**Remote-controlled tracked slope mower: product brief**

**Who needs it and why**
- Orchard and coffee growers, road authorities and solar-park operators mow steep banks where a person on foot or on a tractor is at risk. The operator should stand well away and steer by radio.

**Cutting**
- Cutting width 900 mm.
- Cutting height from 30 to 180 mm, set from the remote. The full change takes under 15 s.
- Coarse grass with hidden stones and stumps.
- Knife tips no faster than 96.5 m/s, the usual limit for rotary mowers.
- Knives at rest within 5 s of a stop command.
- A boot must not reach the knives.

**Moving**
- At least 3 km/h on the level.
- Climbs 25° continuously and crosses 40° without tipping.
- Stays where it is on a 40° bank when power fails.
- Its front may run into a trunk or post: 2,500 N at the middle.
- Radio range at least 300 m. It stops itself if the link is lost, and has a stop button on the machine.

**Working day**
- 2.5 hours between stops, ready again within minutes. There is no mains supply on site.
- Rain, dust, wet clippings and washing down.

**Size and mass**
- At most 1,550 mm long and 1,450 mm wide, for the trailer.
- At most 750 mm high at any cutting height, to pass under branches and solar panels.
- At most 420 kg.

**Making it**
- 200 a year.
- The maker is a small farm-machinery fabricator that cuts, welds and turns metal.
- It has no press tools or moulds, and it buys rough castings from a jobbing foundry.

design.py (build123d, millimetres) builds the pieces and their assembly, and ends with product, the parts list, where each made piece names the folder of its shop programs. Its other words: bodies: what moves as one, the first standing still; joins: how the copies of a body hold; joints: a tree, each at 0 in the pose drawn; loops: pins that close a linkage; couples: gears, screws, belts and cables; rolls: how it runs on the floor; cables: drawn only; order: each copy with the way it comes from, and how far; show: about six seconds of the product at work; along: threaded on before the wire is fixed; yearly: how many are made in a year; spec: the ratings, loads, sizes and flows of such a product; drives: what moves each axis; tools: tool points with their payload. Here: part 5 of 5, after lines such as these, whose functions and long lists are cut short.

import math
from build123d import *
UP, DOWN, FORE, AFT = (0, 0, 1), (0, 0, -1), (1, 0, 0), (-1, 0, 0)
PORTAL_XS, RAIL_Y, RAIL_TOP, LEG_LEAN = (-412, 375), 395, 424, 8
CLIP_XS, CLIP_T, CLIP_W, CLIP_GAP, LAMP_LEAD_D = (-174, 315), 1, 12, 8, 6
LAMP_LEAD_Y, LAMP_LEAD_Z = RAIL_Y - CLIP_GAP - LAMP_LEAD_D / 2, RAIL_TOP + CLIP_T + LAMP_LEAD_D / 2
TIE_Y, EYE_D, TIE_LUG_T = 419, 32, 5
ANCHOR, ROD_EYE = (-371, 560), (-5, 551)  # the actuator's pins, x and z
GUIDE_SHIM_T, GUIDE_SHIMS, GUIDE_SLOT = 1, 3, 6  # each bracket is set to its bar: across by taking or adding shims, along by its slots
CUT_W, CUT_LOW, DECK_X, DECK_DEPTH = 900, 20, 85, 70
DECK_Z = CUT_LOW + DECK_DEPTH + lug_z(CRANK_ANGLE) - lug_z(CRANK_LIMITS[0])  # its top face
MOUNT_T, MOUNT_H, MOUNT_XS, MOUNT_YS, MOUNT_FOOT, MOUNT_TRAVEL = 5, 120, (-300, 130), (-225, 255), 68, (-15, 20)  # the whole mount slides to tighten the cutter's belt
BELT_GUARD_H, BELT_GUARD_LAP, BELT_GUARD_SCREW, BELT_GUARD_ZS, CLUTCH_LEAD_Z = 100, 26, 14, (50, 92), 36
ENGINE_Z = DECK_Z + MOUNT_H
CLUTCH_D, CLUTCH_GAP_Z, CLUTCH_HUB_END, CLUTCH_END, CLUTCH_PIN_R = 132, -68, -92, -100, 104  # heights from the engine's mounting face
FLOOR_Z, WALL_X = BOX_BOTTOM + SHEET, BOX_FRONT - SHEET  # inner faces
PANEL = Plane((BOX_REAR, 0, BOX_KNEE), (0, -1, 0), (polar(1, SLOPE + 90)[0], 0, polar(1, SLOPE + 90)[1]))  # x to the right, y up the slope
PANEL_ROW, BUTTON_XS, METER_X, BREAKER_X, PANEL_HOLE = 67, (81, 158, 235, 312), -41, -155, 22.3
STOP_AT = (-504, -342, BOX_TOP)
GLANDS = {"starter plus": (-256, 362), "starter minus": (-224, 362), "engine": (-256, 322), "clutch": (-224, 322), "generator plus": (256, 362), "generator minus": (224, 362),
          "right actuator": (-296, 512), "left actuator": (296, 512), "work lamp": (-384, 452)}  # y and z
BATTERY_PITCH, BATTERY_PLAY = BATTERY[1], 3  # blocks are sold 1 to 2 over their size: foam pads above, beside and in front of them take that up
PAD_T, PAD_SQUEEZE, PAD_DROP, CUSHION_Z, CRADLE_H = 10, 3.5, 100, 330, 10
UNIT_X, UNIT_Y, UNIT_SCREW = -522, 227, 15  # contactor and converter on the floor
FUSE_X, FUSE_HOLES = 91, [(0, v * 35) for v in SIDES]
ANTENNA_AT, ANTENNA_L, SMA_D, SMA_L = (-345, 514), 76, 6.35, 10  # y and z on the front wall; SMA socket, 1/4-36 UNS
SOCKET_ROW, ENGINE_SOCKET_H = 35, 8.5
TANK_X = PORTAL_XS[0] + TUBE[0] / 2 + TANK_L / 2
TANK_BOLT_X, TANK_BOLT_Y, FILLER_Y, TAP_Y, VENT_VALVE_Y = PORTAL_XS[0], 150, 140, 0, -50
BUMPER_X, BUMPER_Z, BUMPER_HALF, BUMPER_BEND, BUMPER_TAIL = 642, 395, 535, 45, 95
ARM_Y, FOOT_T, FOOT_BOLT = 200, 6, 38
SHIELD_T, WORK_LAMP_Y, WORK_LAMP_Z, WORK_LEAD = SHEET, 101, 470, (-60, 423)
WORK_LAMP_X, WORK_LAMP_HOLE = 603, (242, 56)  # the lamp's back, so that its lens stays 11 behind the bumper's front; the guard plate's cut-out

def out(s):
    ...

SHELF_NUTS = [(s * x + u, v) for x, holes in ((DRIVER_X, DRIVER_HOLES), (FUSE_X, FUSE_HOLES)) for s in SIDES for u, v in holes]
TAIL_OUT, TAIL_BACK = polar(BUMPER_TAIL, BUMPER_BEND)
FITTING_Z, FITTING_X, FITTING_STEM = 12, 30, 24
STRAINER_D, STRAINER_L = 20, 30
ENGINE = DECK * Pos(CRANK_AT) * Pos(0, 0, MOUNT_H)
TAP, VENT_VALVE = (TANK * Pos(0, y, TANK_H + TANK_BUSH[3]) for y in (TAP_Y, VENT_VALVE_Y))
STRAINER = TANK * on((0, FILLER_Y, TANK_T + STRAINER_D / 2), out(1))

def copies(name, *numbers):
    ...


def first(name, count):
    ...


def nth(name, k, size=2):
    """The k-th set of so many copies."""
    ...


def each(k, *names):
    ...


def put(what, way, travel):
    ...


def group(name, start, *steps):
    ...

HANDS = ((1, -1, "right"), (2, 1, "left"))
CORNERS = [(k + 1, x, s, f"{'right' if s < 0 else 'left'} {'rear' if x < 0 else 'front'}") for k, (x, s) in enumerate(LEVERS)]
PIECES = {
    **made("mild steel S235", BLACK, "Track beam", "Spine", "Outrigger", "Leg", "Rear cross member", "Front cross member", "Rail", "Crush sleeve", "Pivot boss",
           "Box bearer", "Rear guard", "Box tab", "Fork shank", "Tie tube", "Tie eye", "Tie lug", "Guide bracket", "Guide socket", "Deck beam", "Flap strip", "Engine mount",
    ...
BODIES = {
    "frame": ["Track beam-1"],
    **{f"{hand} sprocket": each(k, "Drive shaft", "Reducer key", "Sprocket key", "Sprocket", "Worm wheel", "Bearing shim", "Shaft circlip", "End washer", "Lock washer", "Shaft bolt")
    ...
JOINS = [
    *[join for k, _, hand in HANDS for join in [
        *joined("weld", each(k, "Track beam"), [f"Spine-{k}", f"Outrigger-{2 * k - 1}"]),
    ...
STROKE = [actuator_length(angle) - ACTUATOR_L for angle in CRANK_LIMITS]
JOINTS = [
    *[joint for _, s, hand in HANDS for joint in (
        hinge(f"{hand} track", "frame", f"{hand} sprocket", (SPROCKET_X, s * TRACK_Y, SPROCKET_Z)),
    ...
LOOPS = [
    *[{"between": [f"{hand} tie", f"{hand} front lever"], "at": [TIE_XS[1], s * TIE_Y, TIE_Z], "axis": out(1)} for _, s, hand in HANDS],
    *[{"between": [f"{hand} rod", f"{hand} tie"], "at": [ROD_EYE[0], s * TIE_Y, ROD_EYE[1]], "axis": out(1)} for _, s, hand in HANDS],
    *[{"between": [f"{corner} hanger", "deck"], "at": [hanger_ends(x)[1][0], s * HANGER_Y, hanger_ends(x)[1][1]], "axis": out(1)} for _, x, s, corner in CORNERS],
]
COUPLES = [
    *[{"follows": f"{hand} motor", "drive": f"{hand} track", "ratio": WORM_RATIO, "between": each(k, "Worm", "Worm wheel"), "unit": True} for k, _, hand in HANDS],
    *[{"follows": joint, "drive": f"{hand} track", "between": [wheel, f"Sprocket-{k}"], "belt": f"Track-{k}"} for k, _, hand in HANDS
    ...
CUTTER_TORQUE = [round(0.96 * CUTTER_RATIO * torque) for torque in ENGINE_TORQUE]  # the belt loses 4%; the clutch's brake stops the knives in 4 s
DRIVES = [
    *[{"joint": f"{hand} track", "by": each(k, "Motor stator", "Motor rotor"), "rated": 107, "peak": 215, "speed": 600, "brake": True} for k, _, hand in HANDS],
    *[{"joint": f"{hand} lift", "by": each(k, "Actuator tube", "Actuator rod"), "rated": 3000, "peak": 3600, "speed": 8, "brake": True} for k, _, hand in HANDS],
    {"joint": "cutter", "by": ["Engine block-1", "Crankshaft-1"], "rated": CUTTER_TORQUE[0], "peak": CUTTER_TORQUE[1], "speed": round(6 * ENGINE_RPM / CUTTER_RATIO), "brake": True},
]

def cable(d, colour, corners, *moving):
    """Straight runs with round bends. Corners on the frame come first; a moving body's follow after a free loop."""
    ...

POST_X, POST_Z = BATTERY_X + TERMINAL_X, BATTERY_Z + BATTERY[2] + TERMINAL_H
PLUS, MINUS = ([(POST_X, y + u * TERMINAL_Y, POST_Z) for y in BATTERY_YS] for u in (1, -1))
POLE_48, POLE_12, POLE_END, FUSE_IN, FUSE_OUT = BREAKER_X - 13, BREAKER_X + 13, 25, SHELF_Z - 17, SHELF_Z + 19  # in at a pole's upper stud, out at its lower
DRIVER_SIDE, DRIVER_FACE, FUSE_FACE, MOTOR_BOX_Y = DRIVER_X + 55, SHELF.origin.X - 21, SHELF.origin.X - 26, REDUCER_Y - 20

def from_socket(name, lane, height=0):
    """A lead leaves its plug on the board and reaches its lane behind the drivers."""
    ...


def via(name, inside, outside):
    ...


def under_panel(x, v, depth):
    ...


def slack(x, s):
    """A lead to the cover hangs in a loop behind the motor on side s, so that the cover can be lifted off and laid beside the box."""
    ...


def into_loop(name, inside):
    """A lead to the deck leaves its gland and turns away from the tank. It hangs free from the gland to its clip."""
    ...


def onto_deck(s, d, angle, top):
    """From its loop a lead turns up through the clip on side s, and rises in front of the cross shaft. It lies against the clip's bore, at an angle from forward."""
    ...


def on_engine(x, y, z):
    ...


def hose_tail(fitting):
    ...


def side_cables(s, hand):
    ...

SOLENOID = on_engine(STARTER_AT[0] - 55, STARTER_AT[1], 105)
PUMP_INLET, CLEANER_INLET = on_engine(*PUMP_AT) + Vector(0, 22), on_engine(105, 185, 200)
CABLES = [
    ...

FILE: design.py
    cable(4, "red", [(FUSE_FACE, -FUSE_X, FUSE_OUT), (-540, -FUSE_X, FUSE_OUT), (-556, 60, 472), (-556, 205, 468), *slack(-619, 1),
                     under_panel(POLE_12 - 90, POLE_END - 10, 50), under_panel(POLE_12, POLE_END, 42)]),
    cable(4, "red", [*from_socket("supply", -568), (-568, 215, 462), *slack(-613, 1), under_panel(POLE_12 - 90, 10 - POLE_END, 50), under_panel(POLE_12, -POLE_END, 42)]),
    cable(4, "black", [*from_socket("supply", -546), (-591, MINUS[0][1], 464), (POST_X, MINUS[0][1], 464), MINUS[0]]),
    cable(2, "red", [under_panel(METER_X - 12, 0, 20), under_panel(METER_X - 12, 0, 52), under_panel(POLE_48, 7 - POLE_END, 52), under_panel(POLE_48, 7 - POLE_END, 40)]),
    cable(2, "black", [under_panel(METER_X, 0, 20), under_panel(METER_X, 0, 42), under_panel(BUTTON_XS[0], 0, 42), under_panel(BUTTON_XS[0], 0, 30)]),  # to the buttons' common minus
    cable(4, "black", [*from_socket("contactor", -530), (-530, 212, 462), (-565, 228, 400), (-565, 228, 300), (UNIT_X - 22, 228, 300)]),
    cable(7, "yellow", [*from_socket("stop", -560), (-560, -205, 470), *slack(-636, -1)[::-1], (-560, -262, 480), (STOP_AT[0] - 5, -275, 523),
                        (STOP_AT[0] - 5, STOP_AT[1] + 19, 523)]),
    cable(4, "grey", [*from_socket("receiver", -505), (-505, -34, 548), (-505, -255, 548), (WALL_X - 8, -290, 536), (WALL_X - 8, -312, 521), (WALL_X - 8, ANTENNA_AT[0] + 23.5, 521)]),  # three cores
    cable(5, "grey", [*from_socket("panel", -540), (-552, -120, 480), (-570, -280, 465), *slack(-627, -1)[::-1], under_panel(BUTTON_XS[2], -36, 24), under_panel(BUTTON_XS[2], -10, 24)]),
    *[cable(4, "grey", [under_panel(a + 10, 0, 24), under_panel(b - 10, 0, 24)]) for a, b in zip(BUTTON_XS, BUTTON_XS[1:])],
    cable(5, "black", [*from_socket("engine", -536, ENGINE_SOCKET_H), (-536, -240, 462), (-536, -240, 405), (-482, -240, 395), *into_loop("engine", -482)],
          *onto_deck(-1, 5, 45, SOLENOID.Z), SOLENOID + Vector(0, 16)),  # solenoid, ignition, oil switch and earth
    cable(5, "black", [*from_socket("clutch", -549), (-549, -208, 462), (-549, -208, 395), (-482, -208, 385), *into_loop("clutch", -482)],
          *onto_deck(-1, 5, -135, ENGINE_Z), (-229, -275, ENGINE_Z),
          (-130, -255, DECK_Z + CLUTCH_LEAD_Z), (ENGINE.position.X, -255, DECK_Z + CLUTCH_LEAD_Z), on_engine(0, -CLUTCH_D / 2, CLUTCH_LEAD_Z - MOUNT_H)),
    cable(LAMP_LEAD_D, "black", [*from_socket("work lamp", -543), (-543, -235, 470), (-543, -275, 503), (-543, -392, 503), (-482, -392, 503), *via("work lamp", -482, -395),
                                 (-340, -LAMP_LEAD_Y, LAMP_LEAD_Z), (PORTAL_XS[1], -LAMP_LEAD_Y, LAMP_LEAD_Z), (PORTAL_XS[1], -ARM_Y, LAMP_LEAD_Z), (440, -ARM_Y, LAMP_LEAD_Z),
                                 (480, -ARM_Y, BUMPER_Z + 18.5), (540, -ARM_Y, BUMPER_Z + 18.5), (WORK_LAMP_X + 29, *WORK_LEAD),
                                 (WORK_LAMP_X + 29, WORK_LEAD[0], WORK_LAMP_Z - 26)]),
    *[lead for _, s, hand in HANDS for lead in side_cables(s, hand)],
    # Fuel hoses, NBR, clipped on their tails: strainer to tap, tap to the engine's pump, and the tank's vent to the air cleaner
    cable(10, "black", [(TAP * Pos(0, 0, -FITTING_STEM)).position, (TANK_X, TAP_Y, STRAINER.position.Z), (STRAINER * Pos(0, 0, -STRAINER_L / 2)).position]),
    cable(10, "black", hose_tail(TAP), "deck", (-150, 140, ENGINE_Z + 165), (0, 140, ENGINE_Z + 165), (PUMP_INLET.X, 140, PUMP_INLET.Z), PUMP_INLET),
    cable(10, "black", hose_tail(VENT_VALVE), "deck", (-150, CLEANER_INLET.Y, CLEANER_INLET.Z), CLEANER_INLET),
]


def frame_steps():
    yield {"put": first("Track beam", 2)}
    for name, count, travel in (("Spine", 2, 60), ("Outrigger", 4, 60), ("Leg", 4, 20)):
        yield put(first(name, count), UP, travel)
    yield put(["Rear cross member-1", "Front cross member-1"], UP, 60)
    yield put(first("Rail", 2), UP, 60)
    for k, s, _ in HANDS:
        yield put(nth("Pivot boss", k) + nth("Crush sleeve", k) + each(k, "Actuator post"), out(s), 70)
        yield put(each(k, "Drive plate"), out(-s), 20)
        yield put(each(k, "Drive gusset"), DOWN, 90)
    yield put(nth("Crush sleeve", 2, 4), FORE, 45)
    yield put(nth("Crush sleeve", 5), UP, 45)
    yield put("Box bearer-1", UP, 60)
    yield put("Rear guard-1", AFT, 100)
    yield put(first("Roller post", 2) + first("Tension lug", 2), UP, 20)
    yield put(first("Box tab", 2), AFT, 15)
    yield put(first("Spine plug", 2), AFT, 15)
    for k, s, _ in HANDS:
        yield put(each(k, "Outrigger plug"), out(-s), 20)


def wheel_steps(name, wheel, bearing, k, s):
    """A wheel is built aside. Each sleeve takes its bearing first, with its collar on the anvil; a tube then drives the outer ring into the wheel.
    The top roller has one sleeve: a flat drift presses its second bearing home by both rings, with the collar on the anvil again."""
    ends, steps = ((2 * k - 1, -s), (2 * k, s)), []
    if wheel != "Idler":
        steps += [put(each(n, f"{bearing} tolerance ring"), out(u), 20) for n, u in ends]
    for n, u in ends:
        rings, hub = each(n, f"{bearing} bearing inner", f"{bearing} bearing outer"), f"{name} hub {n}"
        if bearing == "Top" and u == s:
            steps.append(put(rings, out(u), 20))
        else:
            yield group(hub, each(k if bearing == "Top" else n, f"{bearing} sleeve"), put(rings, out(-u), 50))
            steps.append(put(f"@{hub}", out(u), 50))
    yield group(name, each(k, wheel), *steps)


def track_steps(k, s, hand):
    outward, inward, rollers = out(s), out(-s), range(4 * k - 3, 4 * k + 1)
    for n in rollers:
        yield from wheel_steps(f"roller {n}", "Bottom roller", "Roller", n, s)
        yield put(f"@roller {n}", DOWN, 90)
    yield put(copies("Roller bolt", *rollers), outward, 125)
    yield put(copies("Roller nut", *rollers), inward, 20)
    yield from wheel_steps(f"{hand} top roller", "Top roller", "Top", k, s)
    yield put(f"@{hand} top roller", outward, 30)
    yield put(each(k, "Top roller washer"), outward, 10)
    yield put(each(k, "Top roller bolt"), outward, 55)
    yield group(f"{hand} fork", each(k, "Fork base"), put(each(k, "Fork shank"), AFT, 20), put(nth("Fork cheek", k), FORE, 20), put(each(k, "Tension rod"), AFT, 20),
                put(f"Tension nut-{3 * k - 2}", AFT, 125), put(f"Tension nut-{3 * k - 1}", AFT, 65))
    yield put(f"@{hand} fork", FORE, 160)
    yield put(f"Tension nut-{3 * k}", AFT, 40)
    yield from wheel_steps(f"{hand} idler", "Idler", "Idler", k, s)
    yield put(f"@{hand} idler", FORE, 100)
    yield put(each(k, "Idler bolt"), outward, 125)
    yield put(each(k, "Idler nut"), inward, 30)
    yield group(f"{hand} shaft", each(k, "Drive shaft"), put(f"Axle bearing cone-{2 * k}", inward, 260))
    yield group(f"{hand} axle", each(k, "Axle housing"), put(f"Axle bearing cup-{2 * k - 1}", inward, 25), put(f"Axle bearing cup-{2 * k}", outward, 35),
                put(f"@{hand} shaft", outward, 270), put(f"Axle bearing cone-{2 * k - 1}", inward, 140), put(each(k, "Bearing shim"), inward, 125), put(each(k, "Shaft circlip"), inward, 120),
                put(each(k, "Axle seal"), outward, 70), put(each(k, "Reducer key", "Sprocket key"), UP, 10))
    yield put(f"@{hand} axle", outward, 125)
    yield {"put": each(k, "Reducer case", "Worm wheel", "Worm"), "path": [[0, -115 * s, 0], [0, 0, -14], [-14, 0, 0], [0, 0, -200]]}
    yield put(nth("Housing screw", k, 4), outward, 40)
    yield put(each(k, "Sprocket"), outward, 55)
    for name, travel in (("End washer", 10), ("Lock washer", 10), ("Shaft bolt", 30)):
        yield put(each(k, name), outward, travel)


def deck_steps():
    engine = each(1, "Engine block", "Engine shroud", "Engine screen", "Engine silencer", "Engine starter", "Engine oil filter", "Engine dipstick", "Crankshaft")
    yield group("power unit", ["Engine mount-1"], put(engine, UP, 120), put(first("Engine lock washer", 4), DOWN, 10), put(first("Engine bolt", 4), DOWN, 30),
                put(["Generator case-1", "Generator rotor-1"], UP, 70), put(first("Generator washer", 2), DOWN, 10), put(first("Generator bolt", 2), DOWN, 25), put("Crank key-1", FORE, 10),
                put(["Engine pulley-1", "Generator pulley-1"], DOWN, 100), put("End washer-3", DOWN, 10), put("Lock washer-3", DOWN, 10), put("Pulley bolt-1", DOWN, 30),
                {"put": ["V-belt-1"], "in_place": "wound"},  # the endless belt is laid on with the generator slid in
                put(each(1, "Clutch rotor", "Clutch pulley", "Clutch field"), DOWN, 60), put("End washer-4", DOWN, 15), put("Crank bolt-1", DOWN, 50))
    yield group("spindle", ["Spindle-1"], put(each(1, "Spindle bearing inner", "Spindle bearing outer"), DOWN, 50), put("Spindle housing-1", UP, 120),
                put(each(2, "Spindle bearing inner", "Spindle bearing outer"), UP, 50), put("Spindle key-2", FORE, 10), {"put": ["Spindle key-1"], "path": [[4.5, 0, 0], [0, 0, -30]]})
    yield group("cutter", ["Knife carrier-1"], put("Blade hub-1", UP, 15), put(first("Carrier lock washer", 4), DOWN, 10), put(first("Carrier bolt", 4), DOWN, 30),
                put(first("Knife", 2), DOWN, 10), put(first("Knife bolt", 2), DOWN, 50), put(first("Knife washer", 2), UP, 30), put(first("Knife nut", 2), UP, 30))
    welds = [put(first("Deck beam", 2) + first("Guide socket", 2) + ["Jack lug-1"], UP, 20), put(first("Nose cheek", 2), DOWN, 80),
             put(first("Deck lug", 4) + first("Deck rib", 2) + first("Short deck rib", 2) + ["Spindle pad-1"], UP, 50)]
    flaps = [put(first("Flap", 4), AFT, 15), put(first("Flap strip", 4), AFT, 15), put(first("Flap screw", 9), FORE, 25), put(nth("Flap screw", 4, 3), AFT, 25),
             put(first("Flap nut", 9), AFT, 15), put(nth("Flap nut", 4, 3), FORE, 15)]
    spindle = [put("@spindle", UP, 70), put(first("Spindle housing screw", 4), UP, 30), put("Spindle pulley-1", UP, 35),
               put("End washer-6", UP, 10), put("Spindle lock washer-2", UP, 10), put("Spindle bolt-2", UP, 30)]
    power = [put("Clutch pin-1", DOWN, 40), put("Clutch pin nut-1", UP, 35), put("@power unit", UP, 110), put(first("Mount bolt", 4), DOWN, 30),
             put(first("Mount washer", 4), UP, 20), put(first("Mount nut", 4), UP, 20),
             {"put": ["Cutter belt-1"], "in_place": "wound"}]  # hung on the clutch beforehand, and laid over the spindle's pulley with the mount slid in
    guards = [{"put": ["Right belt guard-1"], "path": [[0, -35, 0], [0, 0, 22], [-600, 0, 0]]}, put("Grommet-3", out(-1), 10), put("Left belt guard-1", out(1), 30),
              put(each(1, "Engine lead clip", "Generator lead clip"), AFT, 10), put(nth("Belt guard screw", 1, 4), AFT, 12), put(nth("Belt guard screw", 2, 4), FORE, 12)]
    yield group("jack", ["Jack screw-1"], put("Jack nut-1", AFT, 110))
    yield group("deck", ["Deck shell-1"], *welds, *flaps, *spindle, *power, put("@jack", FORE, 100), *guards, put(first("Guide bar", 2), UP, 60), put(first("Guide bar bolt", 2), DOWN, 30),
                put("@cutter", DOWN, 60), put("End washer-5", DOWN, 10), put("Spindle lock washer-1", DOWN, 10), put("Spindle bolt-1", DOWN, 30))
    for k, s, hand in HANDS:
        yield group(f"{hand} guide", each(k, "Guide bracket"), put(f"Guide bush-{2 * k - 1}", DOWN, 20), put(f"Guide bush-{2 * k}", UP, 20))
        for shim in nth("Guide shim", k, GUIDE_SHIMS)[::-1]:
            yield put(shim, out(-s), 10)
        yield put(f"@{hand} guide", out(-s), 20)
        yield put(nth("Guide washer", k), out(s), 10)
        yield put(nth("Guide screw", k), out(s), 75)
        yield put(nth("Guide nut", k), out(-s), 90)
    yield put("@deck", DOWN, 550)


def lift_steps():
    for k, _, s, _ in CORNERS:
        yield put(f"Pivot bush-{2 * k - 1}", out(-s), 25)
        yield put(f"Pivot bush-{2 * k}", out(s), 25)
    yield put("Cross shaft-1", out(-1), 900)
    for k, s, hand in HANDS:
        outward, inward = out(s), out(-s)
        yield put(each(k, "Lever stub"), inward, 85)
        for name, travel in (("Lever", 15), ("Lever washer", 10), ("Lever screw", 25)):
            yield put(nth(name, k), outward, travel)
        yield group(f"{hand} tie", each(k, "Tie tube"), put(nth("Tie eye", k), outward, 35), put(f"Tie lug-{2 * k - 1}", inward, 10), put(f"Tie lug-{2 * k}", outward, 10),
                    put(copies("Tie bush", 4 * k - 3, 4 * k - 1), inward, 20), put(copies("Tie bush", 4 * k - 2, 4 * k), outward, 20), put(nth("Tie pin", k), inward, 40))
        yield put(f"@{hand} tie", UP, 60)
        yield put(nth("Tie bolt", k), outward, 70)
        yield put(nth("Tie nut", k), inward, 20)
        for n in (2 * k - 1, 2 * k):
            yield group(f"hanger {n}", each(n, "Hanger"), put(nth("Hanger bush", n), inward, 20))
            yield put(f"@hanger {n}", outward, 20)
        yield put(nth("Hanger pin", k, 4), outward, 25)
        yield put(nth("Hanger bolt", k, 4), outward, 40)
        yield put(each(k, "Actuator clevis", "Actuator drive", "Actuator tube", "Actuator rod"), UP, 60)
        yield put(nth("Actuator pin", k), outward, 60)
        yield put(nth("Actuator nut", k), inward, 15)


def box_steps():
    panel = PANEL.z_dir
    welds = [put(each(k, name), out(s), 10) for k, s, _ in HANDS for name in ("Box end", "Lamp bracket")]
    ends = [step for k, s, _ in HANDS for step in (
        put(each(k, "Grommet"), out(s), 10), put(each(k, "Fan frame", "Fan rotor"), out(-s), 20),
        put(nth("Fan screw", k, 4), out(s), 15), put([f"Lamp base-{k}", ("Right", "Left")[k - 1] + " lamp lens-1"], AFT, 15), put(nth("Lamp nut", k), FORE, 12))]
    yield group("electrics", ["Electrics plate-1"], put(first("Board standoff", 4) + first("Plate nut", len(SHELF_NUTS)), FORE, 15),
                put([*first("Motor driver", 2), "Main fuse-1", "Auxiliary fuse-1", "Control board-1"], AFT, 20),
                put(first("Plate screw", len(SHELF_NUTS)) + first("Board screw", 4), AFT, 12), put(first("Rubber buffer", 4), FORE, 15), put(first("Buffer nut", 4), AFT, 12))
    yield group("box", ["Box tray-1"], put(nth("Cover nut", 1, 3), FORE, 10), put(nth("Cover nut", 2, 3), AFT, 10),
                put(["Battery cradle-1", "Right motor pan-1", "Left motor pan-1"], UP, 40), *welds, put(first("Motor collar", 2), UP, 10), *ends,
                put(first("Vent louvre", 2) + first("Vent filter", 2), FORE, 15), put(["Contactor-1", "Converter-1"], UP, 20), put(first("Unit screw", 4), DOWN, 15), put(["Receiver-1", "Battery cushion-1"], AFT, 15))
    yield put("@box", UP, 260)
    yield put(first("Floor bolt", 2), UP, 25)
    yield put(first("Floor nut", 2), DOWN, 15)
    for k, s, _ in HANDS:
        yield put(each(k, "Tab bolt"), out(s), 25)
        yield put(each(k, "Tab nut"), out(-s), 15)
        yield put(each(k, "Motor case", "Motor stator", "Motor Hall sensors", "Motor rotor", "Motor brake"), UP, 260)
        yield put(nth("Motor screw", k, 4), UP, 30)
    yield put(first("Gland", len(GLANDS)), FORE, 75)
    yield put(first("Gland nut", len(GLANDS)), AFT, 7)
    yield put("Antenna-1", FORE, 12)
    yield put("@electrics", AFT, 15)
    yield put(copies("Buffer nut", 5, 6, 7, 8), FORE, 12)
    over_the_lip = [[0, 0, CRADLE_H], [-220, 0, 0]]
    yield {"put": ["Battery-3"], "path": [[0, BATTERY_PITCH, 0], *over_the_lip]}
    for battery_copy in copies("Battery", 2, 4, 1, 5):
        yield {"put": [battery_copy], "path": over_the_lip}
    yield group("strap", ["Battery strap-1"], put("Battery pad-1", DOWN, 180))
    yield put("@strap", UP, 200)
    yield put(first("Strap bolt", 2), UP, 20)
    yield put(first("Strap nut", 2), DOWN, 15)
    caps = ["White button-1", "Green button-1", "Green button-2", "Red button-1"]
    yield group("cover", ["Box cover-1"], *[put([f"Button body-{k}", cap], panel, 35) for k, cap in enumerate(caps, 1)], put(first("Button nut", 4), -panel, 35),
                put(["Voltmeter-1", "Voltmeter glass-1"], panel, 25), put(["Breaker-1", "Breaker toggle-1"], -panel, 40), put(first("Breaker screw", 2), panel, 12),
                put(["Stop button body-1", "Stop button head-1"], UP, 20), put("Stop button nut-1", DOWN, 15), put("Stop button contacts-1", DOWN, 10))
    yield put("@cover", UP, 300)
    yield put(nth("Cover screw", 1, 3), AFT, 12)
    yield put(nth("Cover screw", 2, 3), FORE, 12)


def tank_steps():
    yield group("tank", ["Tank shell-1"], put("Tank lid-1", FORE, 120), put(first("Tank bracket", 2), AFT, 10), put("Filler neck-1", UP, 10),
                put(first("Tank bush", 2), UP, 10), put(["Fuel tap-1", "Vent valve-1"], UP, 30), put("Fuel strainer-1", UP, 210))
    yield put("@tank", UP, 240)
    yield put(first("Tank bolt", 2), UP, 60)
    yield put(first("Tank nut", 2), DOWN, 20)
    yield put("Filler cap-1", UP, 20)


def outfit_steps():
    plugs = [put(copies("Stay plug", n, n + 2), out(u), 20) for n, u in ((1, -1), (2, 1))]
    plugs += [put(f"Bumper plug-{k}", (-TAIL_BACK / BUMPER_TAIL, s * TAIL_OUT / BUMPER_TAIL, 0), 20) for k, s, _ in HANDS]
    yield group("bumper", ["Bumper tube-1"], put("Hoop-1", UP, 30), put("Guard plate-1", FORE, 30), put("Work lamp bracket-1", AFT, 20), put(first("Bumper arm", 2), AFT, 20), put(first("Bumper foot", 2), AFT, 10),
                put(first("Guard stay", 2), AFT, 20), *plugs, put(["Work lamp-1", "Work lamp lens-1"], FORE, 60), put(first("Work lamp screw", 2), AFT, 15))
    yield put("@bumper", FORE, 30)
    yield put(first("Bumper bolt", 4), FORE, 65)
    yield put(first("Bumper nut", 4), AFT, 20)
    yield {"put": first("Track", 2), "in_place": "wound"}  # endless, and levered on while the idlers are drawn back
    yield put(first("Cable clip", 2), UP, 10)
    yield put(first("Rail screw", 4), UP, 12)
    yield {"put": ["Cable tie-1"], "in_place": "tied"}


product = {
    "name": "Radio-controlled tracked slope mower",
    "yearly": 200,
    "pieces": PIECES,
    "bodies": BODIES,
    "joins": JOINS,
    "joints": JOINTS,
    "loops": LOOPS,
    "couples": COUPLES,
    "drives": DRIVES,
    "tools": [{"on": "Knife carrier-1", "at": [DECK_X, 0, DECK_Z - DECK_DEPTH], "payload_kg": 0}],
    "rolls": {"along": FORE, "wheels": []},  # it runs on its tracks, 600 to a turn of the sprockets
    "cables": CABLES,
    "order": [*frame_steps(), *[step for hand in HANDS for step in track_steps(*hand)], *tank_steps(), *box_steps(), *deck_steps(), *lift_steps(), *outfit_steps()],
    "show": [
        {"move": {"right lift": STROKE[1]}, "seconds": 1.2},
        {"move": {"right lift": STROKE[0] + 10, "cutter": -720}, "seconds": 1.6},
        {"move": {"right track": 540, "left track": 540, "roll": 900, "cutter": -2880}, "seconds": 2.2, "steady": True},
        {"move": {"right track": 720, "left track": 720, "roll": 1200, "cutter": -3960, "right lift": 0}, "seconds": 1.2},
    ],
    "spec": {"size": [1360, 1290, 590], "grams": 360000, "volts": 48,
             "loads": [*[{"joint": f"{hand} track", "newton_metres": 215} for _, _, hand in HANDS], {"joint": "cutter", "newton_metres": CUTTER_TORQUE[1]},
                       {"on": "Actuator post-1", "newtons": 3000, "way": AFT, "at": [ANCHOR[0], -TIE_Y, ANCHOR[1]]},
                       {"on": "Bumper tube-1", "newtons": 2500, "way": AFT, "at": [BUMPER_X, 0, BUMPER_Z]}]},
}
